To: design. Subject: kick-off, robot car chassis

Schools and hobby clubs ask us for a bare two-wheel robot car chassis. They add their own controller, motor driver and four AA cells (6 V), and teach driving and steering with it. We expect to sell 3,000 a year. Works cost should stay under 12 euros, with tooling written off over three years.

What it must do:
- Carry 0.5 kg at the middle of its top at 0.4 m/s or more on a level floor, and turn on the spot.
- Cross joints 2 mm high between table tops or floor boards.
- Drive on after running into a wall or a door sill at full speed, loaded. Pupils will do this.
- Fit a storage tray 200 x 150 mm and 80 mm high, and weigh no more than 350 g without the users' parts.
- Have no sharp edges; ten-year-olds handle it.

What it must take:
- An Arduino Uno R3 (holes at 0/0, 48.26/1.27, 33.02/52.07 and 5.08/52.07 mm) or a Raspberry Pi (58 x 49 mm), on M3 standoffs.
- A 9 g micro servo, body 23 x 12.2 mm.
- Construction-set parts with M4 screws: at the front, hubs with eight holes on a 16 mm circle round an 8 mm bore; at the rear, beams with 8 mm pitch.
- Motor drivers with two-pole headers of 2.5 mm pitch, anywhere on top. Nobody should need to solder in class.

We are a small maker of teaching equipment. In house we have turning, milling, sheet-metal work, printing and an assembly bench. Our usual suppliers do castings, extrusions, plastic and rubber moulding, pressings, springs and surface finishing, and we buy drives and fasteners from catalogues.

The designer's answer:

**What a loaded run asks of the wheels**

Turning on the spot settles the drive: each wheel gets its own motor, and a passive support carries the nose. I put the axle 86.5 mm behind the front wall and the support at 10 mm, so they are 76.5 mm apart. The payload sits at about 56.5 mm and puts 4.9 x 30 / 76.5 = 1.9 N on the nose. With the chassis's own share I reckon 2.8 N there. Chassis and load together weigh 0.775 x 9.81 = 7.6 N, which leaves 4.8 N on the tyres, or 2.4 N each.

If the nose support slides at a friction of 0.25 and the tyres lose 3 %, the drag is 0.25 x 2.8 + 0.03 x 4.8 = 0.84 N. With a 65 mm wheel that is 0.42 x 0.0325 = 0.014 N m per motor.

The 12 euros point to the common plastic "TT" gear motor, 1:48. At 6 V it gives 200 rpm free and 0.08 N m stalled, and I allow 0.02 N m as lasting torque. At 0.014 N m it still turns at about 165 rpm, which is 0.56 m/s. A metal gear motor would last longer but costs several times as much, twice per kit. Standard-size continuous-rotation servos run at about 60 rpm, or 0.2 m/s on this wheel, and miss the speed.

Wheel size follows from the same sum. A 40 mm wheel would turn at some 179 rpm and reach only 0.37 m/s. One much above 65 mm uses up the tray's 80 mm. At stall each tyre would push 0.08 / 0.0325 = 2.5 N, or some 2 N behind the motor's fuse, close to its grip under 2.4 N of load, so against a wall the wheels may slip or the motors may stall.

The wheel hangs outside the gearbox on an acetal shaft in plain bores. The outer bore carries about 2.4 x (14.6 + 17.5) / 17.5 = 4.4 N on 5.4 x 1.3 mm, or 0.6 MPa. The flatted part of the shaft sees about 32 N mm, or 3 MPa. The pressure is low for a slow plastic bearing, and the bending stress is low beside the 20 MPa or so that acetal stands in lasting alternating bending.

**One body for all the hole patterns**

The body must hold two motors, the nose support, two boards, a servo and construction-set parts front and rear. A moulded tub would be light, but it needs a large mould and 23 threaded inserts. Two flat plates on pillars need brackets for the motors and more assembly time. One folded sheet does it all: a deck 114 x 90 mm, two side walls, and end walls with return flanges. The side walls run on as arms in front and rising tabs behind, which carry the M4 patterns.

A press tool for this shape might cost 30,000 euros. Over 9,000 frames that is 3.33 euros each, more than a quarter of the budget. So the blank is laser-cut and folded six times, with no dedicated press tool.

The threads and the mass limit choose the sheet. M3 has a 0.5 mm pitch, so 1.9 mm of metal gives 3.8 turns, which I want where pupils screw standoffs in and out. Steel light enough for 350 g would be about 1 mm thick and give two turns. Aluminium 5052-H32 at 1.9 mm makes a frame of about 115 g. It folds at an inside radius of one thickness, 1.9 mm. Even if only the 18 mm of metal beside the centre hole, on the deck's midline, carried the payload across its 90 mm, the stress would be 110 / 11 = 10 MPa.

Holes close to a bend would be distorted in folding. The two cable holes, the tail hole and the two nose slots are therefore cut in the folded frame, together with all the threads. The frame is tumbled to take off the edges and then anodised.

Each gear motor lies flat inside its wall, on two M3 x 30 bolts with a locking patch. A pip on the case locates it in the wall. The axle is 18.5 mm below the deck's top, which leaves 16.6 mm under the sheet. The cable tie round the motor reaches 13.7 mm up, so it clears by 3 mm.

The Uno's four holes are tapped exactly. If the Pi shared the Uno's corner hole, its fourth hole would lie 1.5 mm from another Uno hole, and two M3 threads can't share that spot. So the Pi has four taps of its own, 58 mm apart along the deck and 49 mm across it, with at least 2.3 mm of metal to the next hole.

**A nose that meets door sills**

A swivelling caster throws the nose aside each time the car reverses. A fixed skid wears flat. I take a 15 mm steel ball in an acetal holder, screwed under the front flange, which is 20 mm above the floor. Four fingers reach past the ball's middle and end 3 mm above the floor, so they clear a 2 mm joint by 1 mm.

A wall meets the arms first, 28 mm ahead of the front wall. An arm is weakest through its hub pattern, where 7.6 x 1.9 = 14 mm² remains; at 190 MPa that carries 2.7 kN head-on. A slanting hit bends one arm sideways, and there it yields at about 190 x 4.6 / 12 = 73 N on its tip. A low sill passes under the arms and hits the front finger. At the free speed of 0.68 m/s the empty car brings 0.5 x 0.275 x 0.68² = 0.064 J, the loaded one 0.18 J. I estimate that a finger starts to bend for good at 0.047 J, and that front and rear finger share the blow through the ball. That covers the empty car but not the loaded one. Twice the width alone wouldn't cure it: the inner face follows the ball, so a wide finger's edges reach further in and yield first, at only about a third more energy. Only the side fingers have barbs that hold the ball, so a bent front finger doesn't drop it.

**Wheels and wiring**

The wheel is a polypropylene rim with a stretched natural-rubber tyre. At 6,000 a year, small moulds pay for both. The rim is pressed on the shaft's flats with 0.1 mm of interference, and a 2.2 x 9.5 mm tapping screw enters the shaft's end by 6 mm.

Each motor has two 180 mm leads, soldered by us, tied to the can and ended in a keyed two-pole plug. The deck's far corner is 73 mm from the centre hole, and I estimate that some 120 mm of lead comes out on top. Until a driver is fitted, the leads are folded into the nose.

A jammed motor would draw 1.5 A until it is hot enough to burn a pupil, and the user's circuit may not stop it. So we solder a resettable fuse into the black lead of each motor; it holds 0.5 A and surely trips at 1 A. It sits in a sleeve within 40 mm of the motor, under the deck, because a tripped fuse is hot itself. With its 0.8 ohm or so beside the winding's 6 / 1.5 = 4 ohm, a jammed motor draws 6 / 4.8 = 1.25 A, and I estimate that the fuse trips within 20 s. At the 0.36 A of a loaded run it takes 0.3 V, which leaves about 155 rpm, or 0.53 m/s. The model names the fuse with the plug and leads and gives it no shape.

**Putting it together, and taking it apart**

The frame lies on its deck. The caster goes on with two screws, then each wired motor slides in with its shaft through the wall, and bolts and nuts follow. The leads are stowed, and the wheels and their screws go on last. The wheels cover the bolt heads, so a motor change starts by taking off one wheel.

**Against the brief**

- Payload and speed: met by calculation with the full 6 V at the plugs, 0.5 kg at about 0.53 m/s behind the fuses. A driver that loses 1.5 V would bring it down to about 0.34 m/s, which is short (0.4 m/s takes about 5 V at the plugs), so the instructions must ask for a low-loss driver, and this is to be tested on used cells. It turns on the spot: the sliding nose takes 0.7 x 76.5 / 114 = 0.47 N at each tyre, of some 2 N. The load must lie between axle and ball.
- Joints of 2 mm: the clearance is there, at 3 mm. At speed the car should cross; to be tested. From a standstill the ball needs about 2.6 N plus friction, in all 2.8 x tan(43° + 14°) = 4.3 N at a friction of 0.25. The motors push some 4.1 N behind their fuses, so this is missed when loaded. A larger ball or a lighter load on the nose must be worked out.
- Wall at full speed: not shown. An arm carries 2.7 kN head-on and 73 N sideways, but the force of the blow is still to be worked out, and the arms stiffened if it is higher; a slanting hit and the whole loaded car are to be tested.
- Door sill at full speed: missed when loaded. The holder's fingers will probably bend, and the holder is replaced with two screws. That isn't driving on, so the front and rear finger must be made to take 0.18 / 2 = 0.09 J each, about twice what they do now, and be tested. That takes wider fingers with a flat inner face, and a base and screws that hold against them, all still to be worked out. Empty, it should hold; to be tested.
- Tray: met, at 171 x 129 x 66 mm with the tyres stretched on, in 200 x 150 x 80 mm.
- Mass: met, at 275 g of 350 g.
- Uno, Raspberry Pi, servo and M4 patterns: met, with taps at the boards' own spacings, a 24 x 12.5 mm opening for the servo, and 4.2 mm holes on the 16 mm circle and at 8 mm pitch.
- Plugs: met, with two poles at 2.5 mm pitch and no soldering in class. Their reach over the whole deck is to be tested.
- Edges: tumbled; to be checked by hand on first frames.
- Cost: not costed. The laser-cut frame, the catalogue gear motors and the small moulds serve it, but the sum, with tooling spread over 9,000 cars, must be set against the 12 euros before release.

There is one more weak spot. A jammed motor draws the 1 A that surely trips its fuse from 4.8 V at its plug while the winding is cold. Some 70 K warmer, the winding's 4 ohm become about 5.1 ohm, and the same 1 A takes 5.1 + 0.8 = 5.9 V. With less, the fuse may not trip, and the motor may still get hot enough to burn a pupil. So each motor also needs a thermal cut-out on its can, which the model doesn't have yet. This is to be tested on fresh and on used cells and behind a driver that loses 1.5 V.

The model that follows still has the weak fingers, lacks the thermal cut-outs and can't start over a 2 mm joint when loaded. All three must be put right before its release.

design.py (build123d, millimetres) builds the pieces and their assembly, and ends with product, the parts list, where each made piece names the folder of its shop programs. Its other words: bodies: what moves as one, the first standing still; joins: how the copies of a body hold; joints: a tree, each at 0 in the pose drawn; flexible: thin and springy; couples: gears, screws, belts and cables; rolls: how it runs on the floor; cables: drawn only; order: each copy with the way it comes from, and how far; show: about six seconds of the product at work; along: threaded on before the wire is fixed; carries: the load of its use; yearly: how many are made in a year; spec: the ratings, loads, sizes and flows of such a product; drives: what moves each axis; tools: tool points with their payload. Part 1 of 2:

FILE: design.py
"""Two-wheel robot chassis: a folded aluminium frame, two TT gear motors, two wheels and a ball caster.

x runs back from the front wall, y to the robot's right, z up from the floor.
"""
import math

from build123d import *


YEARLY = 3000

# ---------------------------------------------------------------- frame
# Its origin is the middle of the deck's top front edge; depths count down from the deck.
SHEET = 1.9
BEND_R = SHEET
BEND = BEND_R + SHEET
DECK_L, DECK_W, DECK_Z = 114, 90, 51
END_WALL_DEPTH, END_WALL_W = 31, 85.4
CORNER_STEP, CORNER_RELIEF_D = 1.8, 1.9  # corners open as far as the bends reach
FRONT_FLANGE_L, REAR_FLANGE_L, REAR_FLANGE_W, FLANGE_CORNER_R = 16, 15, 48, 5
M3, M3_CLEAR, M4_CLEAR = 3, 3.4, 4.2

# Deck
CABLE_HOLE_D, CABLE_HOLE_X, CABLE_HOLE_Y = 10, 14.8, 35
CENTRE_HOLE_D, CENTRE_HOLE_X = 12.5, 56.5
BOARD_HOLE_D, BOARD_HOLE_X, BOARD_HOLE_Y = 6, (23.7, 95.6), (17.7, -5.5)
TAIL_HOLE_AT = (108, -12)
SERVO_X, SERVO_L, SERVO_W, SERVO_SCREW_SPAN = 28.8, 24, 12.5, 31.6  # takes an SG90 micro servo, 23 x 12.2
SLOT_W = 3.3
NOSE_X, NOSE_SLOT_Y, NOSE_SLOT_L, NOSE_PITCH = 5.7, 23.4, 18, 5
DECK_SLOTS = [  # x, y, length, angle
    (29.8, 30, 13.2, 0), (29.8, -30, 13.2, 0), (55.1, 18.5, 11.3, 0), (55.1, -24.4, 23.3, 90),
    (79.3, 17.1, 8.7, 0), (87, 0, 23.5, 0), (87, -17.1, 23.5, 0)]
ARROW_X, ARROW_Y, ARROW_L, ARROW_W, ARROW_HEAD_L, ARROW_HEAD_W = 85.6, 33.2, 14.2, 2, 4.4, 4
# The controller's standoffs, ahead and to the right of the tap in the left rear corner
CONTROLLER_X, CONTROLLER_Y = 109.5, -19.8
UNO_HOLES = [(0, 0), (48.26, 1.27), (33.02, 52.07), (5.08, 52.07)]  # Arduino Uno R3
PI_HOLES = [(x, y) for x in (49, 107) for y in (24.5, -24.5)]  # Raspberry Pi, 58 x 49, in the deck's own x and y, clear of the Uno's holes
DECK_TAPS = [  # M3, for the user's standoffs
    (NOSE_X, -NOSE_PITCH), (NOSE_X, 0), (NOSE_X, NOSE_PITCH), (13.7, 12.2), (13.7, -12.2), (17.7, 18.4), (17.7, -18.4),
    (31.8, 18), (33.7, 38.6), (43.7, -25.7), (55.1, 24.4), (87.5, 17.8), (87.5, -5),
    *[(CONTROLLER_X - ahead, CONTROLLER_Y + right) for ahead, right in UNO_HOLES], *PI_HOLES]

# Side walls
ARM_X, ARM_DEPTH, ARM_R = -16, 19.5, 12
ARM_BORE, ARM_CIRCLE, ARM_HOLES = 8, 16, 8
TAB_KNEE_X, TAB_END_X, TAB_ANGLE, TAB_CORNER_R = 112, 143, 23.5, 3.5
TAB_HOLE_X, TAB_PITCH = 139.3, 8
ELL_X, ELL_DEPTH, ELL_LONG, ELL_SHORT, ELL_W, ELL_R = 14.5, 11, 12.2, 8, 4, 1.5
SHAFT_HOLE_D, PIP_HOLE_D = 8, 4.5  # behind the wheels
HOOK_HOLE_D = 6

# End walls and flanges
FACE_HOLE_Y, BROW_HOLE_Y, FACE_DEPTHS = 24, 8, (8, 23)
EYE_Y, EYE_DEPTH, EYE_L, EYE_SAG = 16, 16, 14, 1.2
EYE_W = 1.5  # the narrowest slit that the laser cuts in this sheet
CASTER_X, CASTER_PITCH, SPARE_HOLE_Y = 10, 40, 32
REAR_HOLE_X, REAR_HOLE_Y = 106.5, 8

# Folds: middle of the bend's axis, outward normals of the panels before and after it, length
DECK_FLAT_L, DECK_FLAT_W = DECK_L - 2 * BEND, DECK_W - 2 * BEND
UP, DOWN, AHEAD, ASTERN, LEFT, RIGHT = (0, 0, 1), (0, 0, -1), (-1, 0, 0), (1, 0, 0), (0, -1, 0), (0, 1, 0)
FOLDS = {
    "front": ((BEND, 0, -BEND), UP, AHEAD, DECK_FLAT_W),
    "rear": ((DECK_L - BEND, 0, -BEND), UP, ASTERN, DECK_FLAT_W),
    "left": ((DECK_L / 2, -DECK_FLAT_W / 2, -BEND), UP, LEFT, DECK_FLAT_L),
    "right": ((DECK_L / 2, DECK_FLAT_W / 2, -BEND), UP, RIGHT, DECK_FLAT_L),
    "front flange": ((BEND, 0, BEND - END_WALL_DEPTH), AHEAD, DOWN, END_WALL_W),
    "rear flange": ((DECK_L - BEND, 0, BEND - END_WALL_DEPTH), ASTERN, DOWN, REAR_FLANGE_W)}
# Relief slits, which keep a bend from pulling the holes beside it: fold, offset from its middle, length, from and to what angle
SLITS = [("front", (0, NOSE_SLOT_Y, 0), 16, 35, 80), ("front", (0, 0, 0), 13, 35, 80), ("front", (0, -NOSE_SLOT_Y, 0), 16, 35, 80),
         ("rear", (0, -26.2, 0), 9, 45, 90)]

# ---------------------------------------------------------------- gear motor (bought, TT 1:48)
# Its origin is on the output shaft, in the middle of the case; +z points to the wall, the motor lies at -x.
CASE_W, CASE_T, CASE_WALL, CASE_CORNER_R = 22.5, 18.8, 1.3, 4
CASE_NOSE_X, CASE_BACK_X, NECK_END_X, NECK_T = 11.3, -26.3, -37.5, 17.2
PARTING_Z = (NECK_T - CASE_T) / 2  # the neck is flush with the inner face; the motor and the seam lie in its middle
LUG_X, LUG_W, LUG_T, LUG_HOLE_D = 13.8, 5.2, 2.8, 2
BOLT_X, BOLT_PITCH, BOLT_BOSS_D = -20.5, 17.5, 4.6
HOOK_X, HOOK_L, HOOK_W, HOOK_H = -31.5, 3, 3.6, 2.6
PIP_D, PIP_H = 4, 1.8
CASE_SCREW_X, CASE_SCREW_Y, CASE_SCREW_D, CASE_SCREW_L, CASE_SCREW_Z, CASE_BOSS_D = -23, 5.4, 1.7, 10, 4, 4.4
SHAFT_D, SHAFT_FLATS, SHAFT_OUT, SHAFT_PILOT_D, SHAFT_PILOT_L = 5.4, 3.7, 9, 1.7, 7
RUN, PRESS = 0.1, 0.04  # play of the running fits and interference of the press fits, on the diameter
PRELOAD = 0.2  # how far the strap and the brushes are sprung aside
STRAP_T, STRAP_W, STRAP_R, STRAP_EYE_L, STRAP_EYE_W, STRAP_RING_D = 0.7, 9.6, 2.6, 9, 12, 11.6

# Gear train, 30/9 x 34/10 x 27/17 x 32/12 = 48, to and fro between the pin and the output shaft
MODULE, PRESSURE_ANGLE, SHIFT, ADDENDUM, DEDENDUM, BACKLASH = 0.5, 20, 0.4, 0.9, 1.25, 0.1
PINION_TEETH, CROWN_TEETH = 9, 30
STAGE_2, STAGE_3, STAGE_4 = (10, 34), (17, 27), (12, 32)  # driving and driven teeth
PIN_X, PIN_D, PIN_L, PIN_BOSS_D, PIN_BOSS_H = -MODULE * sum(STAGE_2) / 2, 2, 18, 4, 1.5
CROWN_RIM, CROWN_WEB, CROWN_SHOULDER_D = (7.2, 8.1), 1.1, 7
IDLER_Z, THIRD_Z, OUTPUT_Z, GEAR_FACE = -1.3, 3.1, 5.3, 2.1
PINION_X, PINION_L = -22, 4.5

# Motor, size 130, along its own z from the can's front face; flats face +y and -y
MOTOR_X, MOTOR_D, MOTOR_FLATS, CAN_L, CAN_WALL = -26.5, 20.1, 15.1, 20, 0.5
NOSE_D, NOSE_H, CAP_L, CAP_WALL, CAP_BOSS_D, CAP_BOSS_H = 6.1, 1.6, 5, 1.2, 8, 1.8
CAP_SPIGOT_L, CAP_GROOVE_W, CAP_GROOVE_DEPTH = 3.5, 3.8, 1.3  # a groove along each round side
CRIMP_W, CRIMP_Z, CRIMP_L = 2.4, -17.5, 1.5  # a tab of the can, between two slits, is bent down into it
TAB_Y, TAB_Z, TAB_W, TAB_OUT, BRUSH_T = 5.6, -22, 2.2, 2.6, 0.2
# Inside of the motor
ROTOR_SHAFT_D, ROTOR_SHAFT_OUT, ROTOR_SHAFT_L = 2, 9, 36.5
MAGNET_BORE, MAGNET_W, MAGNET_Z, MAGNET_L, MAGNET_GAP, SPRING_WIRE = 13.4, 13.6, -2.5, 12, 7, 0.6
CORE_D, CORE_Z, CORE_L, CORE_HUB_D, CORE_TOOTH_W, CORE_SHOE, CORE_SLOT, POLES = 12.6, -4, 9, 4.4, 1.8, 0.9, 1.6, 3
COIL_FROM, COIL_TO, COIL_BUILD = 2.2, 4.5, 2
COMMUTATOR_D, COMMUTATOR_Z, COMMUTATOR_L, COMMUTATOR_FLANGE_D = 3.6, -17, 6.7, 6.5
SEGMENT_T, SEGMENT_L, SEGMENT_GAP, RISER_R, RISER_W, COIL_WIRE = 0.3, 6.3, 0.5, 4.6, 1.4, 0.14
BRUSH_KNEE_Y, BRUSH_TIP_Y = (-5.4, -3.4), 1.2

# ---------------------------------------------------------------- wheel
# Its origin is its middle; +z points away from the robot.
WHEEL_D, WHEEL_W, TRACK = 65, 15, 114
RIM_D, RIM_INSIDE_D, RIM_MOUTH_D, RIM_MOUTH_DEPTH = 51.8, 45.6, 47.6, 1.5
SEAT_D, SEAT_W, SEAT_DRAFT = 49.8, 12, 0.1  # the tyre's bead lies between two lips
DISC_WALL, DISC_EDGE_R, DISC_EDGE_Z, DISC_MID, DISC_TOP_Z = 1.8, 21, 3.3, (14.4, 4.7), 5.4
HUB_D, HUB_END_Z, HUB_CAP_D, HUB_CAP_Z = 10, -10.9, 14, 6.7
WINDOWS, WINDOW_R, WINDOW_L, WINDOW_W, COLLAR_WALL, COLLAR_END_Z = 8, 14.9, 10, 8, 0.9, -3
DISC_BLEND_R, RIB_T, RIB_END_Z = 1.2, 0.9, -2
SOCKET_TAPER, LEAD_IN = 0.14, 0.5
SOCKET_FLATS = SHAFT_FLATS - 0.1  # the hub is a press fit on the shaft's flats
WHEEL_SCREW_D, WHEEL_SCREW_L, WHEEL_SCREW_HOLE_D, WHEEL_SCREW_WELL_D = 2.2, 9.5, 2.6, 4.8
WHEEL_SCREW_GRIP = 6  # in the shaft's end hole, short of its floor and of the bearing; the head lies deep in the hub
DRAFT = 1
TYRE_STRETCH = 1.2  # its bore is moulded this much under the seat and the lips
TREAD_PITCHES, TREAD_DEPTH, TREAD_GROOVE, TREAD_FLARE = 30, 0.7, 0.4, 20
TREAD_RING_Z, TREAD_RING_W, SHOULDER_R = 2.7, 0.6, 0.8
SIPE_W, SIPE_FROM_Z, SIPE_LEAN = 0.7, 1.7, 0.8
BLOCK_W, BLOCK_FROM_Z = 3.1, 4.9

# ---------------------------------------------------------------- caster
# The holder's origin is the middle of the face that lies on the flange; +z points to the floor.
BALL_D = 15
HOLDER_L, HOLDER_W, HOLDER_T, HOLDER_END_R, HOLDER_WAIST_R, HOLDER_EDGE_R = 51, 24.6, 3, 7, 6, 0.8
POCKET_AF, POCKET_DEPTH = 5.9, 1.6
FINGER_H, FINGER_W, FINGER_ROOT_R, FINGER_TIP_R = 17, 4.9, 11.2, 10.3
FINGER_BLEND_R, FINGER_HEEL_R, FINGER_TOP_R, THROAT_R = 3, 2, 1.6, 4  # where a finger runs into the base at its sides and outside; its top; under the ball
BALL_PLAY, LIP = 0.15, 0.2  # every finger leans this far over the ball, and springs off the mould's core
# Only the side fingers catch the ball: they stand on the flange and meet no sill, so their roots may have a window for the mould
BARB, BARB_W, BARB_WINDOW_R, SHUT_OFF = 0.4, 2, 5.4, 3
CUP_D, CUP_H, CUP_HOLE_D = 7.4, 5.8, 3  # under the ball
CORE_OUT_R, CORE_OUT_D, CORE_OUT_DEPTH = 8.8, 2.4, 4  # blind holes that even out the wall under the front and the rear finger

# ---------------------------------------------------------------- fasteners and leads
BOLT_L = 30  # bought with a polyamide locking patch where the nut seats
CASTER_SCREW_L = 6  # into the tapped flange
PAN_D, PAN_H, NUT_AF, NUT_H = 5.6, 2.4, 5.5, 2.4
LEAD_D, LEAD_L, LEAD_BEND_R = 1.2, 180, 3.7  # long enough to reach a driver anywhere on the deck, by a cable hole or the centre hole
LEAD_TURN = 40  # behind the tie each lead turns forward, leaning toward the other
TIE_Z, TIE_W, TIE_T, TIE_HEAD = -16.5, 2.5, 1, (3.6, 5, 4.7)  # 2.5 x 100 cable tie, along the motor's own z
PLUG_L, PLUG_W, PLUG_H, PLUG_PITCH = 7.8, 7.3, 4.1, 2.5  # JST XHP-2
# Until a driver is fitted each pair is stowed in the nose: across it, down, and back to its plug on the flange
STOW_X, STOW_OUT_Z, STOW_BACK_Z = (7.6, 12.3), (44, 39), 28.5  # left and right pair
STOW_IN_Y, STOW_DIP_Y, PLUG_Y = 21, 16, 33

# ---------------------------------------------------------------- where things lie
AXLE_X, AXLE_Z = 86.5, WHEEL_D / 2
GEARBOX_Y = DECK_W / 2 - SHEET - CASE_T / 2
FLANGE_Z = DECK_Z - END_WALL_DEPTH
BALL_UP = FLANGE_Z - BALL_D / 2
ROOM_Z = CASE_T / 2 - CASE_WALL
SHAFT_END_Z = CASE_T / 2 + SHAFT_OUT
SOCKET_FLOOR_Z = GEARBOX_Y + SHAFT_END_Z - TRACK / 2
WHEEL_SCREW_Z = SOCKET_FLOOR_Z + WHEEL_SCREW_L - WHEEL_SCREW_GRIP
LEAD_Y = (LEAD_D - MOTOR_FLATS) / 2  # under the tie the leads lie on the can's round sides, level with its inner flat
LEAD_X = math.sqrt(((MOTOR_D + LEAD_D) / 2) ** 2 - LEAD_Y ** 2)
FROM_FLOOR = (Align.CENTER, Align.CENTER, Align.MIN)
FROM_TOP = (Align.CENTER, Align.CENTER, Align.MAX)


def slope(degrees):
    return math.tan(math.radians(degrees))


def polar(radius, degrees):
    return radius * math.cos(math.radians(degrees)), radius * math.sin(math.radians(degrees))


def both_sides(x, y):
    return (x, y), (x, -y)


def corners(sketch, *points):
    """The vertices of a sketch that lie nearest to the points."""
    return [sketch.vertices().sort_by_distance((*point, 0))[0] for point in points]


def two_flats(diameter, across):
    """A circle with flats toward +y and -y."""
    with BuildSketch() as outline:
        Circle(diameter / 2)
        Rectangle(diameter + 1, across, mode=Mode.INTERSECT)
    return outline.sketch


# ================================================================ frame
def deck_panel():
    """In x and y."""
    with BuildSketch() as deck:
        with Locations((DECK_L / 2, 0)):
            Rectangle(DECK_FLAT_L, DECK_FLAT_W)
        with Locations((CENTRE_HOLE_X, 0)):
            Circle(CENTRE_HOLE_D / 2, mode=Mode.SUBTRACT)
        with Locations(*[(x, y) for x in BOARD_HOLE_X for y in BOARD_HOLE_Y]):
            Circle(BOARD_HOLE_D / 2, mode=Mode.SUBTRACT)
        with Locations((SERVO_X, 0)):
            Rectangle(SERVO_L, SERVO_W, mode=Mode.SUBTRACT)
            SlotOverall(SERVO_SCREW_SPAN, SLOT_W, mode=Mode.SUBTRACT)
        for x, y, length, angle in DECK_SLOTS:
            with Locations((x, y)):
                SlotOverall(length, SLOT_W, rotation=angle, mode=Mode.SUBTRACT)
        half_arrow = [(ARROW_HEAD_L, ARROW_HEAD_W / 2), (ARROW_HEAD_L, ARROW_W / 2), (ARROW_L, ARROW_W / 2)]
        with Locations(*both_sides(ARROW_X, ARROW_Y)):
            Polygon((0, 0), *[(x, -y) for x, y in half_arrow], *half_arrow[::-1], align=None, mode=Mode.SUBTRACT)
    return deck.sketch


def side_panel():
    """In x and z: the wall with its front arm and its rising rear tab."""
    top, bottom = ARM_R - ARM_DEPTH, -ARM_R - ARM_DEPTH
    rise = (TAB_END_X - TAB_KNEE_X) * slope(TAB_ANGLE)
    nose, step = BEND - CORNER_STEP, -BEND - CORNER_STEP
    tab_corners = (TAB_END_X, bottom + rise), (TAB_END_X, top + rise)
    last_hole = Vector(TAB_HOLE_X, (TAB_HOLE_X - TAB_KNEE_X) * slope(TAB_ANGLE) - ARM_DEPTH)
    pitch = Vector(polar(TAB_PITCH, TAB_ANGLE))
    shaft = Vector(AXLE_X, AXLE_Z - DECK_Z)
    with BuildSketch() as side:
        Polygon((ARM_X, bottom), (TAB_KNEE_X, bottom), *tab_corners, (TAB_KNEE_X, top), (TAB_KNEE_X, step), (DECK_L - BEND, -BEND),
                (BEND, -BEND), (nose, step), (nose, top), (ARM_X, top), align=None)
        fillet(corners(side, *tab_corners, (TAB_KNEE_X, bottom)), TAB_CORNER_R)
        with Locations((nose - CORNER_RELIEF_D / 4, top), (TAB_KNEE_X + CORNER_RELIEF_D / 4, top)):
            Circle(CORNER_RELIEF_D / 2, mode=Mode.SUBTRACT)
        with Locations((ARM_X, -ARM_DEPTH)):
            Circle(ARM_R)
            Circle(ARM_BORE / 2, mode=Mode.SUBTRACT)
            with PolarLocations(ARM_CIRCLE / 2, ARM_HOLES):
                Circle(M4_CLEAR / 2, mode=Mode.SUBTRACT)
        with Locations(*[last_hole - pitch * k + (0, row) for k in range(3) for row in (TAB_PITCH, -TAB_PITCH)]):
            Circle(M4_CLEAR / 2, mode=Mode.SUBTRACT)
        with Locations(last_hole - pitch):
            SlotCenterToCenter(2 * TAB_PITCH, M4_CLEAR, rotation=TAB_ANGLE, mode=Mode.SUBTRACT)
        with BuildLine(mode=Mode.PRIVATE) as ell:
            FilletPolyline((ELL_X, -ELL_DEPTH - ELL_SHORT), (ELL_X, -ELL_DEPTH), (ELL_X + ELL_LONG, -ELL_DEPTH), radius=ELL_W / 2 + ELL_R)
        SlotArc(ell.wire(), ELL_W, mode=Mode.SUBTRACT)
        for x, z, diameter in [(0, 0, SHAFT_HOLE_D), (PIN_X, 0, PIP_HOLE_D), (HOOK_X, 0, HOOK_HOLE_D),
                               (BOLT_X, BOLT_PITCH / 2, M3_CLEAR), (BOLT_X, -BOLT_PITCH / 2, M3_CLEAR)]:
            with Locations(shaft + (x, z)):
                Circle(diameter / 2, mode=Mode.SUBTRACT)
    return side.sketch


def end_panel(*lower_edge):
    """In y and z: an end wall, from the deck's bend down through the points of its right edge."""
    edge = [*lower_edge, (END_WALL_W / 2, -BEND - CORNER_STEP), (DECK_FLAT_W / 2, -BEND)]
    with BuildSketch() as wall:
        Polygon(*edge, *[(-y, z) for y, z in edge[::-1]], align=None)
    return wall.sketch


def front_panel():
    with BuildSketch() as front:
        add(end_panel((END_WALL_W / 2, BEND - END_WALL_DEPTH)))
        for y in (EYE_Y, -EYE_Y):
            with BuildLine(mode=Mode.PRIVATE) as eye:
                ThreePointArc((y - EYE_L / 2, -EYE_DEPTH), (y, -EYE_DEPTH - EYE_SAG), (y + EYE_L / 2, -EYE_DEPTH))
            SlotArc(eye.wire(), EYE_W, mode=Mode.SUBTRACT)
        with Locations(*[(y, -FACE_DEPTHS[0]) for y in (BROW_HOLE_Y, -BROW_HOLE_Y)]):
            Circle(M3_CLEAR / 2, mode=Mode.SUBTRACT)
        with Locations(*[(y, -depth) for y in (FACE_HOLE_Y, -FACE_HOLE_Y) for depth in FACE_DEPTHS]):
            Circle(M4_CLEAR / 2, mode=Mode.SUBTRACT)
    return front.sketch


def rear_panel():
    return end_panel((REAR_FLANGE_W / 2, BEND - END_WALL_DEPTH), (END_WALL_W / 2, -FACE_DEPTHS[0]))


def flange_panel(root, tip, width):
    """In x and y: a return flange with round corners at its tip."""
    with BuildSketch() as flange:
        with Locations(((root + tip) / 2, 0)):
            Rectangle(abs(tip - root), width)
        fillet(corners(flange, *both_sides(tip, width / 2)), FLANGE_CORNER_R)
    return flange.sketch


def front_flange_panel():
    with BuildSketch() as flange:
        add(flange_panel(BEND, FRONT_FLANGE_L, END_WALL_W))
        with Locations(*both_sides(CASTER_X, SPARE_HOLE_Y)):
            Circle(M4_CLEAR / 2, mode=Mode.SUBTRACT)
    return flange.sketch


def rear_flange_panel():
    with BuildSketch() as flange:
        add(flange_panel(DECK_L - BEND, DECK_L - REAR_FLANGE_L, REAR_FLANGE_W))
        with Locations(*both_sides(REAR_HOLE_X, REAR_HOLE_Y)):
            Circle(M3_CLEAR / 2, mode=Mode.SUBTRACT)
    return flange.sketch


def bend_section(fold, start=0, end=90, offset=(0, 0, 0), over=0):
    """The section of a fold between two angles, in its place; over widens it on both faces."""
    centre, before, after, _ = FOLDS[fold]
    plane = Plane(Vector(centre) + offset, x_dir=before, z_dir=Vector(before).cross(Vector(after)))
    with BuildSketch(plane) as section:
        Circle(BEND + over)
        Circle(BEND_R - over, mode=Mode.SUBTRACT)
        Polygon((0, 0), polar(2 * BEND, start), polar(2 * BEND, end), align=None, mode=Mode.INTERSECT)
    return section.sketch


# Holes that are tapped, or lie within one thickness of a bend, are drilled in the folded frame: mouth, direction, diameter, tapped
DRILLED = [
    *[((x, y, 0), DOWN, M3, True) for x, y in DECK_TAPS],
    ((*TAIL_HOLE_AT, 0), DOWN, BOARD_HOLE_D, False),
    *[((x, y, 0), DOWN, CABLE_HOLE_D, False) for x, y in both_sides(CABLE_HOLE_X, CABLE_HOLE_Y)],
    *[((x, y, -END_WALL_DEPTH), UP, M3, True) for x, y in both_sides(CASTER_X, CASTER_PITCH / 2)]]
DRILL_DEPTH = SHEET + 1


def make_frame():
    panels = [(Plane.XY.offset(-SHEET), deck_panel()),
              (Plane.XZ.offset(DECK_W / 2 - SHEET), side_panel()), (Plane.XZ.offset(-DECK_W / 2), side_panel()),
              (Plane.YZ, front_panel()), (Plane.YZ.offset(DECK_L - SHEET), rear_panel()),
              (Plane.XY.offset(-END_WALL_DEPTH), front_flange_panel()), (Plane.XY.offset(-END_WALL_DEPTH), rear_flange_panel())]
    with BuildPart() as frame:
        for plane, panel in panels:
            with BuildSketch(plane):
                add(panel)
            extrude(amount=SHEET, dir=plane.z_dir)
        for fold, (*_, length) in FOLDS.items():
            extrude(bend_section(fold), amount=length / 2, both=True)
        for fold, offset, length, start, end in SLITS:
            extrude(bend_section(fold, start, end, offset, over=0.2), amount=length / 2, both=True, mode=Mode.SUBTRACT)
        for diameter in (M3, BOARD_HOLE_D, CABLE_HOLE_D):
            with Locations(*[Plane(mouth, z_dir=direction) for mouth, direction, size, _ in DRILLED if size == diameter]):
                Cylinder(diameter / 2, DRILL_DEPTH, align=FROM_FLOOR, mode=Mode.SUBTRACT)
        with BuildSketch():  # too close to the front bend for the laser, so milled in the folded frame
            with Locations(*both_sides(NOSE_X, NOSE_SLOT_Y)):
                SlotOverall(NOSE_SLOT_L, SLOT_W, rotation=90)
        extrude(amount=-DRILL_DEPTH, mode=Mode.SUBTRACT)
    return frame.part


# ================================================================ wheel
def rim_window(grow=0):
    """An oval window from the collar's end out through the disc, widening with its draft."""
    widen = (HUB_CAP_Z - COLLAR_END_Z) * slope(DRAFT)
    with BuildPart() as window:
        for z, more in ((COLLAR_END_Z, grow), (HUB_CAP_Z, grow + widen)):
            with BuildSketch(Plane.XY.offset(z)):
                with Locations((WINDOW_R, 0)):
                    Ellipse(WINDOW_L / 2 + more, WINDOW_W / 2 + more)
        loft()
    return window.part


def disc_face(drop=0):
    """The dished outer face of the disc in r and z, from the hub cap to the flat edge, lowered by drop."""
    return [(r, z - drop) for r, z in ((HUB_CAP_D / 2, DISC_TOP_Z), DISC_MID, (DISC_EDGE_R, DISC_EDGE_Z))]


def make_rim():
    half, lean = WHEEL_W / 2, slope(DRAFT)
    lip, seat, inside, mouth = RIM_D / 2, SEAT_D / 2, RIM_INSIDE_D / 2, RIM_MOUTH_D / 2
    outer, inner = disc_face(), disc_face(DISC_WALL)
    back_z, step_z = DISC_EDGE_Z - DISC_WALL, half - RIM_MOUTH_DEPTH
    hub_root = HUB_D / 2 + (inner[0][1] - HUB_END_Z) * lean
    with BuildPart() as web:  # collars round the windows, and ribs from hub to barrel
        with PolarLocations(0, WINDOWS):
            add(rim_window(COLLAR_WALL))
        with BuildSketch(Plane.XY.offset(DISC_TOP_Z)):
            with PolarLocations((HUB_D / 2 + inside) / 2, WINDOWS):
                Rectangle(inside - HUB_D / 2 + RIB_T, RIB_T + 2 * (DISC_TOP_Z - RIB_END_Z) * lean)
        extrude(amount=RIB_END_Z - DISC_TOP_Z, taper=DRAFT)
        with BuildSketch(Plane.XZ):  # they end inside the disc's wall
            with BuildLine():
                middle = disc_face(DISC_WALL / 2)
                ThreePointArc(*middle)
                Polyline(middle[-1], (lip, middle[-1][1]), (lip, -half), (0, -half), (0, middle[0][1]), middle[0])
            make_face()
        revolve(axis=Axis.Z, mode=Mode.INTERSECT)
    with BuildPart() as rim:
        with BuildSketch(Plane.XZ):  # hub, disc and barrel
            with BuildLine():
                Polyline(inner[0], (hub_root, inner[0][1]), (HUB_D / 2, HUB_END_Z), (0, HUB_END_Z), (0, HUB_CAP_Z),
                         (HUB_CAP_D / 2 - 0.2, HUB_CAP_Z), outer[0])
                ThreePointArc(*outer)
                Polyline(outer[-1], (inside, DISC_EDGE_Z), (inside + (step_z - DISC_EDGE_Z) * lean, step_z), (mouth - 0.3, step_z), (mouth, half),
                         (lip, half), (lip, SEAT_W / 2), (seat, SEAT_W / 2 - SEAT_DRAFT), (seat, SEAT_DRAFT - SEAT_W / 2), (lip, -SEAT_W / 2), (lip, -half),
                         (mouth, -half), (mouth - 0.3, -step_z), (inside + (step_z + back_z) * lean, -step_z), (inside, back_z), inner[-1])
                ThreePointArc(*inner)
            make_face()
        revolve(axis=Axis.Z)
        lips = rim.edges().filter_by(GeomType.CIRCLE).filter_by(lambda e: math.isclose(e.radius, lip)).group_by(Axis.Z)
        fillet(lips[0] + lips[-1], LEAD_IN)
        fillet(rim.edges().filter_by(GeomType.CIRCLE).filter_by(lambda e: math.isclose(e.radius, inside)), DISC_BLEND_R)
        add(web.part)
        with PolarLocations(0, WINDOWS):
            add(rim_window(), mode=Mode.SUBTRACT)
        for z, grow in ((SOCKET_FLOOR_Z, 0), (HUB_END_Z, SOCKET_TAPER)):  # takes the TT motor's 5.4 x 3.7 shaft; the flats grip, so they have no draft
            with BuildSketch(Plane.XY.offset(z)):
                add(two_flats(SHAFT_D + grow, SOCKET_FLATS))
        loft(ruled=True, mode=Mode.SUBTRACT)
        for z, grow in ((HUB_END_Z + LEAD_IN, -RUN), (HUB_END_Z, 2 * LEAD_IN)):
            with BuildSketch(Plane.XY.offset(z)):
                add(two_flats(SHAFT_D + grow, SOCKET_FLATS + grow))
        loft(ruled=True, mode=Mode.SUBTRACT)
        with BuildSketch(Plane.XY.offset(SOCKET_FLOOR_Z)):
            Circle(WHEEL_SCREW_HOLE_D / 2)
        extrude(amount=WHEEL_SCREW_Z - SOCKET_FLOOR_Z, taper=DRAFT, mode=Mode.SUBTRACT)
        with BuildSketch(Plane.XY.offset(WHEEL_SCREW_Z)):
            Circle(WHEEL_SCREW_WELL_D / 2)
        extrude(amount=half - WHEEL_SCREW_Z, taper=-DRAFT, mode=Mode.SUBTRACT)
    return rim.part


def tyre_section():
    """In r and z: a crown as round as the wheel, a bead that fills the rim's seat, and a lead-in at each mouth."""
    lip, bead = (RIM_D - TYRE_STRETCH) / 2, (SEAT_D - TYRE_STRETCH) / 2
    half = [(WHEEL_D, WHEEL_W / 2), (RIM_D / 2, WHEEL_W / 2), (lip, (WHEEL_W - TYRE_STRETCH) / 2), (lip, SEAT_W / 2), (bead, SEAT_W / 2 - SEAT_DRAFT)]
    with BuildSketch() as section:
        Polygon(*half, *[(r, -z) for r, z in half[::-1]], align=None)
        Circle(WHEEL_D / 2, mode=Mode.INTERSECT)
        fillet(corners(section, *both_sides(WHEEL_D / 2, WHEEL_W / 2)), SHOULDER_R)
    return section.sketch


def tread_grooves():
    """The floors of one pitch of one shoulder, seen from outside: a U round a block, and a leaning cross groove beside it."""
    pitch = math.pi * WHEEL_D / TREAD_PITCHES
    with BuildSketch() as grooves:
        for grow, mode in ((TREAD_GROOVE, Mode.ADD), (0, Mode.SUBTRACT)):
            with Locations((0, BLOCK_FROM_Z - grow)):
                Rectangle(BLOCK_W + 2 * grow, WHEEL_W / 2, align=(Align.CENTER, Align.MIN), mode=mode)
        with Locations((pitch / 2, 0)):
            knee = TREAD_RING_Z + SIPE_LEAN
            Polygon((-SIPE_W / 2, WHEEL_W), (-SIPE_W / 2, knee), (-SIPE_LEAN - TREAD_GROOVE / 2, SIPE_FROM_Z),
                    (-SIPE_LEAN + TREAD_GROOVE / 2, SIPE_FROM_Z), (SIPE_W / 2, knee), (SIPE_W / 2, WHEEL_W), align=None)
    return grooves.sketch


def make_tyre():
    floor = WHEEL_D / 2 - TREAD_DEPTH
    shoulder = Rot(0, -math.degrees(math.asin(BLOCK_FROM_Z / floor)), 0) * Pos(floor + TREAD_DEPTH / 10, 0, -BLOCK_FROM_Z)
    with BuildPart() as pitch:  # the grooves open outward, so that they leave the mould
        for turn in (0, 180):
            with BuildSketch(Plane(Rot(turn, 0, 0) * shoulder * Plane.YZ.location)):
                add(tread_grooves())
            extrude(amount=1.2 * TREAD_DEPTH, taper=-TREAD_FLARE)
    with BuildPart() as tyre:
        with BuildSketch(Plane.XZ):
            add(tyre_section())
            with Locations(*[(math.sqrt(floor ** 2 - z ** 2), z) for z in (-TREAD_RING_Z, 0, TREAD_RING_Z)]):
                Rectangle(2 * TREAD_DEPTH, TREAD_RING_W, align=(Align.MIN, Align.CENTER), mode=Mode.SUBTRACT)
        revolve(axis=Axis.Z)
        with PolarLocations(0, TREAD_PITCHES):
            add(pitch.part, mode=Mode.SUBTRACT)
    return tyre.part


# ================================================================ caster
SOCKET_R, BARB_R = BALL_D / 2 + BALL_PLAY, BALL_D / 2 - BARB
BARB_Z = BALL_UP + math.sqrt(SOCKET_R ** 2 - BARB_R ** 2)


def holder_outline():
    """A diamond with round ends and a round waist."""
    end = HOLDER_L / 2 - HOLDER_END_R
    waist = HOLDER_W / 2 - HOLDER_WAIST_R
    normal = math.degrees(math.atan2(waist, end) - math.asin((HOLDER_END_R - HOLDER_WAIST_R) / math.hypot(end, waist)))
    reach = waist + HOLDER_WAIST_R / math.cos(math.radians(normal))  # before the corners are rounded
    with BuildSketch() as outline:
        Polygon((reach, 0), (0, reach / slope(normal)), (-reach, 0), (0, -reach / slope(normal)), align=None)
        fillet(corners(outline, *both_sides(0, HOLDER_L)), HOLDER_END_R)
        fillet(corners(outline, (reach, 0), (-reach, 0)), HOLDER_WAIST_R)
    return outline.sketch


def upright_section(root, tip, blend, top=0):
    """An upright with these half widths at the base and at the fingers' tips, blended into the base."""
    foot = root + blend + RUN
    half = [(foot, HOLDER_T - HOLDER_EDGE_R), (foot, HOLDER_T), (root, HOLDER_T), (tip, FINGER_H)]
    with BuildSketch() as section:
        Polygon(*half, *[(-x, z) for x, z in half[::-1]], align=None)
        fillet(corners(section, (root, HOLDER_T), (-root, HOLDER_T)), blend)
        if top:
            fillet(corners(section, (tip, FINGER_H), (-tip, FINGER_H)), top)
    return section.sketch


def ball_room():
    """In r and z: the lips, the ball's girth, and a round throat down to the base."""
    lip = SOCKET_R - LIP, BALL_UP + math.sqrt(SOCKET_R ** 2 - (SOCKET_R - LIP) ** 2)
    throat = SOCKET_R - (BALL_UP - HOLDER_T) * slope(DRAFT), HOLDER_T
    with BuildSketch() as room:
        with BuildLine():
            RadiusArc((SOCKET_R, BALL_UP), lip, -SOCKET_R)
            Polyline(lip, (SOCKET_R, FINGER_H), (0, FINGER_H), (0, HOLDER_T), throat, (SOCKET_R, BALL_UP))
        make_face()
        fillet(corners(room, throat), THROAT_R)
    return room.sketch


def barb_slice():
    """The tapering slab in which both barbs and their windows lie."""
    root, tip = (BARB_W / 2 + (BARB_Z - z) * slope(SHUT_OFF) for z in (0, FINGER_H))
    with BuildPart() as slab:
        with BuildSketch(Plane.XZ):
            Polygon((-root, 0), (root, 0), (tip, FINGER_H), (-tip, FINGER_H), align=None)
        extrude(amount=HOLDER_W, both=True)
    return slab.part


def barb_windows():
    """The room under each barb, open through the base."""
    with BuildPart() as windows:
        with BuildSketch(Plane.XZ):
            with BuildLine():
                RadiusArc((SOCKET_R, BALL_UP), (BARB_R, BARB_Z), -SOCKET_R)
                Polyline((BARB_R, BARB_Z), (BARB_WINDOW_R + BARB_Z * slope(SHUT_OFF), BARB_Z), (BARB_WINDOW_R, 0),
                         (SOCKET_R + BALL_UP * slope(DRAFT), 0), (SOCKET_R, BALL_UP))
            make_face()
        revolve(axis=Axis.Z)
        add(barb_slice(), mode=Mode.INTERSECT)
    return windows.part


def core_outs():
    with BuildPart() as pins:
        with BuildSketch():
            with PolarLocations(CORE_OUT_R, 2):
                Circle(CORE_OUT_D / 2)
        extrude(amount=CORE_OUT_DEPTH, taper=DRAFT)
    return pins.part


def make_ball_holder():
    with BuildPart() as fork:  # two opposite fingers, before the ball's room is cut
        with BuildSketch(Plane.XZ):
            add(upright_section(FINGER_ROOT_R, FINGER_TIP_R, FINGER_HEEL_R, FINGER_TOP_R))
        extrude(amount=HOLDER_W, both=True)
        with BuildSketch(Plane.YZ):
            add(upright_section(FINGER_W / 2, FINGER_W / 2 - (FINGER_H - HOLDER_T) * slope(DRAFT), FINGER_BLEND_R))
        extrude(amount=HOLDER_W, both=True, mode=Mode.INTERSECT)
    with BuildPart() as fingers:
        with PolarLocations(0, 2, angular_range=180):
            add(fork.part)
        with BuildSketch(Plane.XZ):
            add(ball_room())
        revolve(axis=Axis.Z, mode=Mode.SUBTRACT)
        extrude(holder_outline(), amount=FINGER_H, taper=DRAFT, mode=Mode.INTERSECT)
    with BuildPart() as barbs:  # each with a lead-in toward the finger's tip
        with BuildSketch(Plane.XZ):
            Polygon((BARB_R, BALL_UP), (SOCKET_R + LEAD_IN, BALL_UP), (SOCKET_R + LEAD_IN, FINGER_H), (SOCKET_R, FINGER_H), (BARB_R, BARB_Z), align=None)
        revolve(axis=Axis.Z)
        add(barb_slice(), mode=Mode.INTERSECT)
    with BuildPart() as holder:
        extrude(holder_outline(), amount=HOLDER_T, taper=DRAFT)
        fillet(holder.faces().sort_by(Axis.Z)[-1].edges(), HOLDER_EDGE_R)
        add([fingers.part, barbs.part])
        add(barb_windows(), mode=Mode.SUBTRACT)
        with BuildSketch():
            Circle(CUP_D / 2)
        extrude(amount=CUP_H, taper=DRAFT)
        with Locations((0, 0, BALL_UP)):
            Sphere(BALL_D / 2, mode=Mode.SUBTRACT)
        Cylinder(CUP_HOLE_D / 2, CUP_H, align=FROM_FLOOR, mode=Mode.SUBTRACT)
        add(core_outs(), mode=Mode.SUBTRACT)
        with BuildSketch(Plane.XY.offset(HOLDER_T - POCKET_DEPTH)):
            with Locations(*both_sides(0, CASTER_PITCH / 2)):
                RegularPolygon(POCKET_AF / 2, 6, major_radius=False, rotation=30)
        extrude(amount=POCKET_DEPTH, taper=-DRAFT, mode=Mode.SUBTRACT)
        with Locations(*both_sides(0, CASTER_PITCH / 2)):
            Cylinder(M3_CLEAR / 2, HOLDER_T, align=FROM_FLOOR, mode=Mode.SUBTRACT)
    return holder.part


def make_ball():
    with BuildPart() as ball:
        Sphere(BALL_D / 2)
    return ball.part


# ================================================================ gear motor: case
ALONG_MOTOR = Plane((MOTOR_X, 0, PARTING_Z), x_dir=(0, 1, 0), z_dir=(1, 0, 0))  # the motor's own axes, in the gear motor


def case_half(side):
    """What both halves share; side is 1 toward the wall and -1 toward the robot's middle."""
    bolts, screws = both_sides(BOLT_X, BOLT_PITCH / 2), both_sides(CASE_SCREW_X, CASE_SCREW_Y)
    with BuildPart() as case:
        with Locations(((CASE_NOSE_X + CASE_BACK_X) / 2, 0)):
            Box(CASE_NOSE_X - CASE_BACK_X, CASE_W, CASE_T)
        fillet(case.edges().filter_by(Axis.Z).group_by(Axis.X)[-1], CASE_CORNER_R)
        fillet(case.edges().group_by(Axis.Z)[0] + case.edges().group_by(Axis.Z)[-1], 0.5)
        extrude(ALONG_MOTOR.offset(NECK_END_X - MOTOR_X) * two_flats(CASE_W - RUN, NECK_T), amount=CASE_BACK_X - NECK_END_X + 1)
        with BuildSketch(Plane.XY.offset(PARTING_Z)):  # end lug
            with Locations((CASE_NOSE_X, 0)):
                SlotCenterToCenter(2 * (LUG_X - CASE_NOSE_X), LUG_W)
            with Locations((LUG_X, 0)):
                Circle(LUG_HOLE_D / 2, mode=Mode.SUBTRACT)
        extrude(amount=LUG_T / 2, both=True)
        with BuildSketch() as room:  # gear room, with the bosses left standing
            with Locations(((CASE_NOSE_X + MOTOR_X) / 2, 0)):
                Rectangle(CASE_NOSE_X - MOTOR_X - 2 * CASE_WALL, CASE_W - 2 * CASE_WALL)
            fillet(room.vertices().group_by(Axis.X)[-1], CASE_CORNER_R - CASE_WALL)
            with Locations(*bolts):
                Circle(BOLT_BOSS_D / 2, mode=Mode.SUBTRACT)
            with Locations(*screws):
                Circle(CASE_BOSS_D / 2 + 0.2, mode=Mode.SUBTRACT)
        extrude(amount=ROOM_Z, both=True, mode=Mode.SUBTRACT)
        extrude(ALONG_MOTOR * two_flats(MOTOR_D + RUN, MOTOR_FLATS + RUN), amount=NECK_END_X - MOTOR_X, mode=Mode.SUBTRACT)
        with Locations(ALONG_MOTOR):
            Cylinder((NOSE_D + RUN) / 2, NOSE_H + RUN, align=FROM_FLOOR, mode=Mode.SUBTRACT)
        with BuildSketch(Plane.XZ):  # hook for the strap, ramped toward the motor
            with Locations((HOOK_X, PARTING_Z + side * NECK_T / 2)):
                Polygon((-HOOK_L / 2, 0), (HOOK_L / 2, 0), (HOOK_L / 2, side * HOOK_H), (0, side * HOOK_H), align=None)
        extrude(amount=HOOK_W / 2, both=True)
        with Locations(*bolts):
            Cylinder((M3 + RUN) / 2, CASE_T, mode=Mode.SUBTRACT)
        Cylinder((SHAFT_D + RUN) / 2, CASE_T, mode=Mode.SUBTRACT)  # plain bearing of the output shaft
        split(bisect_by=Plane.XY.offset(PARTING_Z), keep=Keep.TOP if side > 0 else Keep.BOTTOM)
    return case.part


def make_outer_case():
    with BuildPart() as case:
        add(case_half(1))
        with Locations((PIN_X, 0, CASE_T / 2)):
            pip = Cylinder(PIP_D / 2, PIP_H, align=FROM_FLOOR)
            Cylinder(PIN_D / 2, PIN_L, align=FROM_TOP, mode=Mode.SUBTRACT)
        chamfer(pip.edges().sort_by(Axis.Z)[-1], LEAD_IN)
        with Locations(*[(x, y, CASE_T / 2) for x, y in both_sides(CASE_SCREW_X, CASE_SCREW_Y)]):
            CounterBoreHole(CASE_SCREW_D / 2 + RUN, CASE_SCREW_D + RUN / 2, CASE_T / 2 - CASE_SCREW_Z)
    return case.part


def make_inner_case():
    with BuildPart() as case:
        add(case_half(-1))
        with Locations((PIN_X, 0, -ROOM_Z)):
            Cylinder(PIN_BOSS_D / 2, PIN_BOSS_H, align=FROM_FLOOR)
        with Locations((PIN_X, 0, CASE_T / 2)):
            Cylinder(PIN_D / 2, PIN_L, align=FROM_TOP, mode=Mode.SUBTRACT)
        with Locations(*both_sides(CASE_SCREW_X, CASE_SCREW_Y)):
            Cylinder(CASE_SCREW_D / 2, CASE_SCREW_L - CASE_SCREW_Z + 1, align=FROM_TOP, mode=Mode.SUBTRACT)
    return case.part


def make_strap():
    back = MOTOR_X - CAN_L - CAP_L + PRELOAD
    eye_end = HOOK_X + HOOK_L
    with BuildPart() as strap:
        with BuildSketch(Plane.XZ):
            for grow, mode in ((STRAP_T, Mode.ADD), (0, Mode.SUBTRACT)):
                RectangleRounded(2 * (grow - back), NECK_T + 2 * grow, STRAP_R + grow, mode=mode)
        extrude(amount=STRAP_EYE_W / 2, both=True)
        with BuildSketch():  # a band with a wider eye at each end
            with Locations((eye_end, 0)):
                Rectangle(-back, STRAP_W, align=(Align.MAX, Align.CENTER))
                RectangleRounded(STRAP_EYE_L, STRAP_EYE_W, 0.8, align=(Align.MAX, Align.CENTER))
            with Locations((HOOK_X + HOOK_L / 2, 0)):
                Rectangle(2 * HOOK_L, 2 * HOOK_W, align=(Align.MAX, Align.CENTER), mode=Mode.SUBTRACT)
        extrude(amount=CASE_T, both=True, mode=Mode.INTERSECT)
        with Locations(Plane.YZ.offset(back)):  # a ring round the end cap's boss
            Cylinder(STRAP_RING_D / 2, STRAP_T, align=FROM_TOP)
            Cylinder((CAP_BOSS_D + RUN) / 2, 4 * STRAP_T, mode=Mode.SUBTRACT)
    return strap.part

# ================================================================ gear motor: gears
def spur(teeth, shift, first_tooth):
    """An involute gear's outline, with a tooth at the angle first_tooth."""
    pitch = MODULE * teeth / 2
    base = pitch * math.cos(math.radians(PRESSURE_ANGLE))
    root, tip = pitch + MODULE * (shift - DEDENDUM), pitch + MODULE * (shift + ADDENDUM)
    thickness = MODULE * (math.pi / 2 + 2 * shift * slope(PRESSURE_ANGLE)) - BACKLASH / 2

    def involute(radius):
        angle = math.acos(min(base / radius, 1))
        return math.tan(angle) - angle

    foot = max(base, root)
    flank = [polar(r, math.degrees(thickness / 2 / pitch + involute(pitch) - involute(r))) for r in (foot, (foot + tip) / 2, tip)]
    with BuildSketch() as tooth:
        with BuildLine():
            Line((0, 0), flank[0])
            ThreePointArc(*flank)
            Line(flank[-1], (flank[-1][0], 0))
            mirror(about=Plane.XZ)
        make_face()
    with BuildSketch() as gear:
        Circle(root)
        with PolarLocations(0, teeth, start_angle=first_tooth):
            add(tooth.sketch)
    return gear.sketch


def driving(stage, toward):
    return spur(stage[0], SHIFT, toward)


def driven(stage, toward):
    return spur(stage[1], -SHIFT, toward + 180 / stage[1])


def make_pinion():
    with BuildPart() as pinion:
        extrude(spur(PINION_TEETH, SHIFT, -90), amount=PINION_L)
        Cylinder((ROTOR_SHAFT_D - PRESS) / 2, PINION_L, align=FROM_FLOOR, mode=Mode.SUBTRACT)
    return pinion.part


def make_crown_gear():
    line = PARTING_Z - MODULE * (PINION_TEETH / 2 + SHIFT)  # where a tooth is as thick as a gap
    half = MODULE * math.pi / 4 - BACKLASH
    flank = [(half - MODULE * up * slope(PRESSURE_ANGLE), line + MODULE * up) for up in (-DEDENDUM, ADDENDUM)]
    root = flank[0][1]
    with BuildPart() as tooth:
        with BuildSketch(Plane.YZ.offset(CROWN_RIM[0])):
            Polygon(*flank, *[(-y, z) for y, z in flank[::-1]], align=None)
        extrude(amount=CROWN_RIM[1] - CROWN_RIM[0] - RUN)
    with BuildPart() as gear:
        with Locations((0, 0, root)):
            Cylinder(CROWN_RIM[1], CROWN_WEB, align=FROM_TOP)
            Cylinder(PIN_BOSS_D / 2, root + ROOM_Z - PIN_BOSS_H - RUN, align=FROM_TOP)
            Cylinder(CROWN_SHOULDER_D / 2, IDLER_Z - RUN - root, align=FROM_FLOOR)  # the idler rides on it
        with PolarLocations(0, CROWN_TEETH, start_angle=180 + 180 / CROWN_TEETH):
            add(tooth.part)
        extrude(Plane.XY.offset(IDLER_Z - RUN) * driving(STAGE_2, 0), amount=THIRD_Z - IDLER_Z)
        Cylinder((PIN_D + RUN) / 2, CASE_T, mode=Mode.SUBTRACT)
    return gear.part


def make_idler_gear():
    with BuildPart() as gear:
        extrude(Plane.XY.offset(IDLER_Z) * driven(STAGE_2, 180), amount=GEAR_FACE)
        extrude(Plane.XY.offset(IDLER_Z) * driving(STAGE_3, 180), amount=OUTPUT_Z - RUN - IDLER_Z)
        Cylinder((SHAFT_D + RUN) / 2, CASE_T, mode=Mode.SUBTRACT)
    return gear.part


def make_third_gear():
    with BuildPart() as gear:
        extrude(Plane.XY.offset(THIRD_Z) * driven(STAGE_3, 0), amount=GEAR_FACE)
        extrude(Plane.XY.offset(THIRD_Z) * driving(STAGE_4, 0), amount=ROOM_Z - RUN - THIRD_Z)
        Cylinder((PIN_D + RUN) / 2, CASE_T, mode=Mode.SUBTRACT)
    return gear.part


def make_output_shaft():
    with BuildPart() as shaft:
        extrude(two_flats(SHAFT_D, SHAFT_FLATS), amount=SHAFT_END_Z, both=True)
        chamfer(shaft.edges().group_by(Axis.Z)[0] + shaft.edges().group_by(Axis.Z)[-1], 0.3)
        Cylinder(SHAFT_D / 2, CASE_T + 1)  # round in its bearings
        extrude(Plane.XY.offset(OUTPUT_Z) * driven(STAGE_4, 180), amount=ROOM_Z - RUN - OUTPUT_Z)
        with Locations(Plane.XY.offset(SHAFT_END_Z), Plane((0, 0, -SHAFT_END_Z), z_dir=DOWN)):
            Hole(SHAFT_PILOT_D / 2, SHAFT_PILOT_L)
    return shaft.part


def make_gear_pin():
    with BuildPart() as pin:
        Cylinder(PIN_D / 2, PIN_L, align=FROM_TOP)
        chamfer(pin.edges().filter_by(GeomType.CIRCLE), 0.2)
    return pin.part


# ================================================================ gear motor: motor
def can_outline(inset=0):
    return two_flats(MOTOR_D - 2 * inset, MOTOR_FLATS - 2 * inset)


def cap_grooves(inset=0):
    """The two grooves in the motor's round sides, seen along it; inset leaves a wall round them."""
    with BuildSketch() as grooves:
        with PolarLocations(MOTOR_D / 2, 2):
            Rectangle(2 * (CAP_GROOVE_DEPTH + inset), CAP_GROOVE_W + 2 * inset)
    return grooves.sketch


def make_motor_can():
    with BuildPart() as can:
        extrude(can_outline(), amount=-CAN_L)
        fillet(can.faces().sort_by(Axis.Z)[-1].edges(), CAN_WALL)
        Cylinder(NOSE_D / 2, NOSE_H, align=FROM_FLOOR)
        extrude(Plane.XY.offset(-CAN_WALL) * can_outline(CAN_WALL), amount=-CAN_L, mode=Mode.SUBTRACT)
        Cylinder(NOSE_D / 2 - CAN_WALL, 2 * (NOSE_H - CAN_WALL), mode=Mode.SUBTRACT)
        Cylinder(ROTOR_SHAFT_D / 2 + CAN_WALL, 2 * NOSE_H, mode=Mode.SUBTRACT)
        extrude(Plane.XY.offset(CRIMP_Z) * cap_grooves(), amount=-CAN_L, mode=Mode.SUBTRACT)
        with BuildSketch(Plane.XZ):  # the tabs that hold the end cap
            root, tip = MOTOR_D / 2 - CAN_WALL, MOTOR_D / 2 - CAP_GROOVE_DEPTH
            Polygon((tip, CRIMP_Z - CRIMP_L), (tip + CAN_WALL, CRIMP_Z - CRIMP_L), (root + CAN_WALL, CRIMP_Z), (root, CRIMP_Z), align=None)
            mirror(about=Plane.YZ)
        extrude(amount=CRIMP_W / 2, both=True)
    return can.part


def make_motor_bush():
    with BuildPart() as bush:
        Cylinder(NOSE_D / 2 - CAN_WALL, 2 * (NOSE_H - CAN_WALL))
        Cylinder((ROTOR_SHAFT_D + RUN / 2) / 2, 2 * NOSE_H, mode=Mode.SUBTRACT)
    return bush.part


def make_magnet():
    with BuildPart() as magnet:
        with BuildSketch(Plane.XY.offset(MAGNET_Z)):
            Circle(MOTOR_D / 2 - CAN_WALL)
            Circle(MAGNET_BORE / 2, mode=Mode.SUBTRACT)
            with Locations((MAGNET_GAP / 2, 0)):
                Rectangle(MOTOR_D, MAGNET_W, align=(Align.MIN, Align.CENTER), mode=Mode.INTERSECT)
        extrude(amount=-MAGNET_L)
    return magnet.part


def make_magnet_spring():
    """A wire hairpin that wedges the magnets apart."""
    with BuildPart() as spring:
        with BuildSketch(Plane.XZ.offset(SPRING_WIRE - MAGNET_W / 2)):
            with Locations((0, MAGNET_Z)):
                SlotOverall(2 * MAGNET_L, MAGNET_GAP, rotation=90)
                SlotOverall(2 * (MAGNET_L - SPRING_WIRE), MAGNET_GAP - 2 * SPRING_WIRE, rotation=90, mode=Mode.SUBTRACT)
                Rectangle(MOTOR_D, MAGNET_L, align=(Align.CENTER, Align.MAX), mode=Mode.INTERSECT)
        extrude(amount=SPRING_WIRE / 2, both=True)
    return spring.part


def make_brush():
    """A solder tab that runs on as a cranked leaf and presses on the commutator, on the magnets' axis.
    The other is the same, turned over, and presses exactly opposite."""
    leaf = (COMMUTATOR_D + BRUSH_T) / 2 - PRELOAD
    with BuildPart() as brush:
        with BuildSketch():
            with BuildLine():
                FilletPolyline((TAB_Y, -MOTOR_FLATS / 2 - TAB_OUT), (TAB_Y, BRUSH_KNEE_Y[0]), (leaf, BRUSH_KNEE_Y[1]), (leaf, BRUSH_TIP_Y), radius=1)
            trace(line_width=BRUSH_T)
        extrude(amount=TAB_W / 2, both=True)
        with Locations(Plane.YZ.offset(TAB_Y)):
            with Locations((1 - MOTOR_FLATS / 2 - TAB_OUT, 0)):
                Cylinder(0.4, 1, mode=Mode.SUBTRACT)  # eye for the lead
    return brush.part


def make_end_cap():
    with BuildPart() as cap:
        extrude(Plane.XY.offset(-CAN_L) * can_outline(), amount=-CAP_L)
        fillet(cap.faces().sort_by(Axis.Z)[0].edges(), CAP_WALL + 0.3)
        with Locations((0, 0, -CAN_L - CAP_L)):
            Cylinder(CAP_BOSS_D / 2, CAP_BOSS_H, align=FROM_TOP)
        extrude(Plane.XY.offset(-CAN_L) * can_outline(CAN_WALL), amount=CAP_SPIGOT_L)
        extrude(Plane.XY.offset(CRIMP_Z) * cap_grooves(), amount=-CAN_L, mode=Mode.SUBTRACT)
        with BuildSketch(Plane.XY.offset(CAP_WALL - CAN_L - CAP_L)):  # room for the brushes
            add(can_outline(CAP_WALL))
            add(cap_grooves(CAP_WALL), mode=Mode.SUBTRACT)
        extrude(amount=CAN_L, mode=Mode.SUBTRACT)
        Cylinder((ROTOR_SHAFT_D + RUN / 2) / 2, 4 * CAN_L, mode=Mode.SUBTRACT)  # rear bearing
        with Locations((TAB_Y, -MOTOR_FLATS / 2, TAB_Z), (-TAB_Y, -MOTOR_FLATS / 2, TAB_Z)):
            Box(BRUSH_T, 4 * CAP_WALL, TAB_W, mode=Mode.SUBTRACT)
    return cap.part


def make_rotor_shaft():
    with BuildPart() as shaft:
        with Locations((0, 0, ROTOR_SHAFT_OUT)):
            Cylinder(ROTOR_SHAFT_D / 2, ROTOR_SHAFT_L, align=FROM_TOP)
        chamfer(shaft.edges().filter_by(GeomType.CIRCLE), 0.2)
    return shaft.part


def make_rotor_core():
    with BuildPart() as core:
        with BuildSketch(Plane.XY.offset(CORE_Z)):
            Circle(CORE_D / 2)
            Circle(CORE_D / 2 - CORE_SHOE, mode=Mode.SUBTRACT)
            with PolarLocations(CORE_D / 2, POLES, start_angle=180 / POLES):
                Rectangle(4 * CORE_SHOE, CORE_SLOT, mode=Mode.SUBTRACT)
            with PolarLocations(0, POLES):
                Rectangle((CORE_D - CORE_SHOE) / 2, CORE_TOOTH_W, align=(Align.MIN, Align.CENTER))
            Circle(CORE_HUB_D / 2)
        extrude(amount=-CORE_L)
        with Locations((0, 0, CORE_Z)):  # thrust sleeve, up to the bush
            Cylinder(CORE_HUB_D / 2 - CAN_WALL, CAN_WALL - NOSE_H - RUN - CORE_Z, align=FROM_FLOOR)
        Cylinder((ROTOR_SHAFT_D - PRESS) / 2, 2 * CAN_L, mode=Mode.SUBTRACT)
    return core.part


def make_coil():
    """190 turns of enamelled wire on one tooth; its two ends run to the risers on either side, so that the three form a delta."""
    with BuildPart() as coil:
        with BuildSketch(Plane.YZ.offset(COIL_FROM)):
            with Locations((0, CORE_Z - CORE_L / 2)):
                RectangleRounded(CORE_TOOTH_W + 2 * COIL_BUILD, CORE_L + 2 * COIL_BUILD, COIL_BUILD)
                Rectangle(CORE_TOOTH_W, CORE_L, mode=Mode.SUBTRACT)
        extrude(amount=COIL_TO - COIL_FROM)
        for hand in (1, -1):
            start = Vector(COIL_TO - 2 * COIL_WIRE, hand * (CORE_TOOTH_W + COIL_BUILD) / 2, CORE_Z - CORE_L)
            end = Vector(RISER_R - 2 * COIL_WIRE, -hand * RISER_W / 4, COMMUTATOR_Z).rotate(Axis.Z, hand * 180 / POLES)
            with Locations(Plane(start, z_dir=end - start)):
                Cylinder(COIL_WIRE / 2, (end - start).length + COIL_WIRE, align=FROM_FLOOR)
        split(bisect_by=Plane.XY.offset(COMMUTATOR_Z))
    return coil.part


def make_commutator():
    """The moulded hub, which insulates the segments from the shaft and from each other."""
    with BuildPart() as hub:
        with Locations((0, 0, COMMUTATOR_Z)):
            Cylinder(COMMUTATOR_D / 2 - SEGMENT_T, SEGMENT_L, align=FROM_TOP)
            Cylinder(COMMUTATOR_FLANGE_D / 2, CORE_Z - CORE_L - COIL_BUILD - COMMUTATOR_Z, align=FROM_FLOOR)
        with Locations((0, 0, COMMUTATOR_Z - SEGMENT_L)):  # collar that keeps the segments on
            Cylinder(COMMUTATOR_D / 2, COMMUTATOR_L - SEGMENT_L, align=FROM_TOP)
        Cylinder((ROTOR_SHAFT_D - PRESS) / 2, 4 * CAN_L, mode=Mode.SUBTRACT)
    return hub.part


def make_commutator_segment():
    """A third of a copper shell, with a riser for the coils' ends; the gaps beside it lie in line with the rotor's teeth."""
    half = 180 / POLES - math.degrees(SEGMENT_GAP / COMMUTATOR_D)
    with BuildPart() as segment:
        with BuildSketch(Plane.XY.offset(COMMUTATOR_Z)):
            Circle(COMMUTATOR_D / 2)
            Polygon((0, 0), polar(2 * COMMUTATOR_D, -half), polar(2 * COMMUTATOR_D, half), align=None, mode=Mode.INTERSECT)
        extrude(amount=-SEGMENT_L)
        with Locations((0, 0, COMMUTATOR_Z)):
            Box(RISER_R, RISER_W, SEGMENT_T, align=(Align.MIN, Align.CENTER, Align.MAX))
        Cylinder(COMMUTATOR_D / 2 - SEGMENT_T, 4 * CAN_L, mode=Mode.SUBTRACT)
    return segment.part
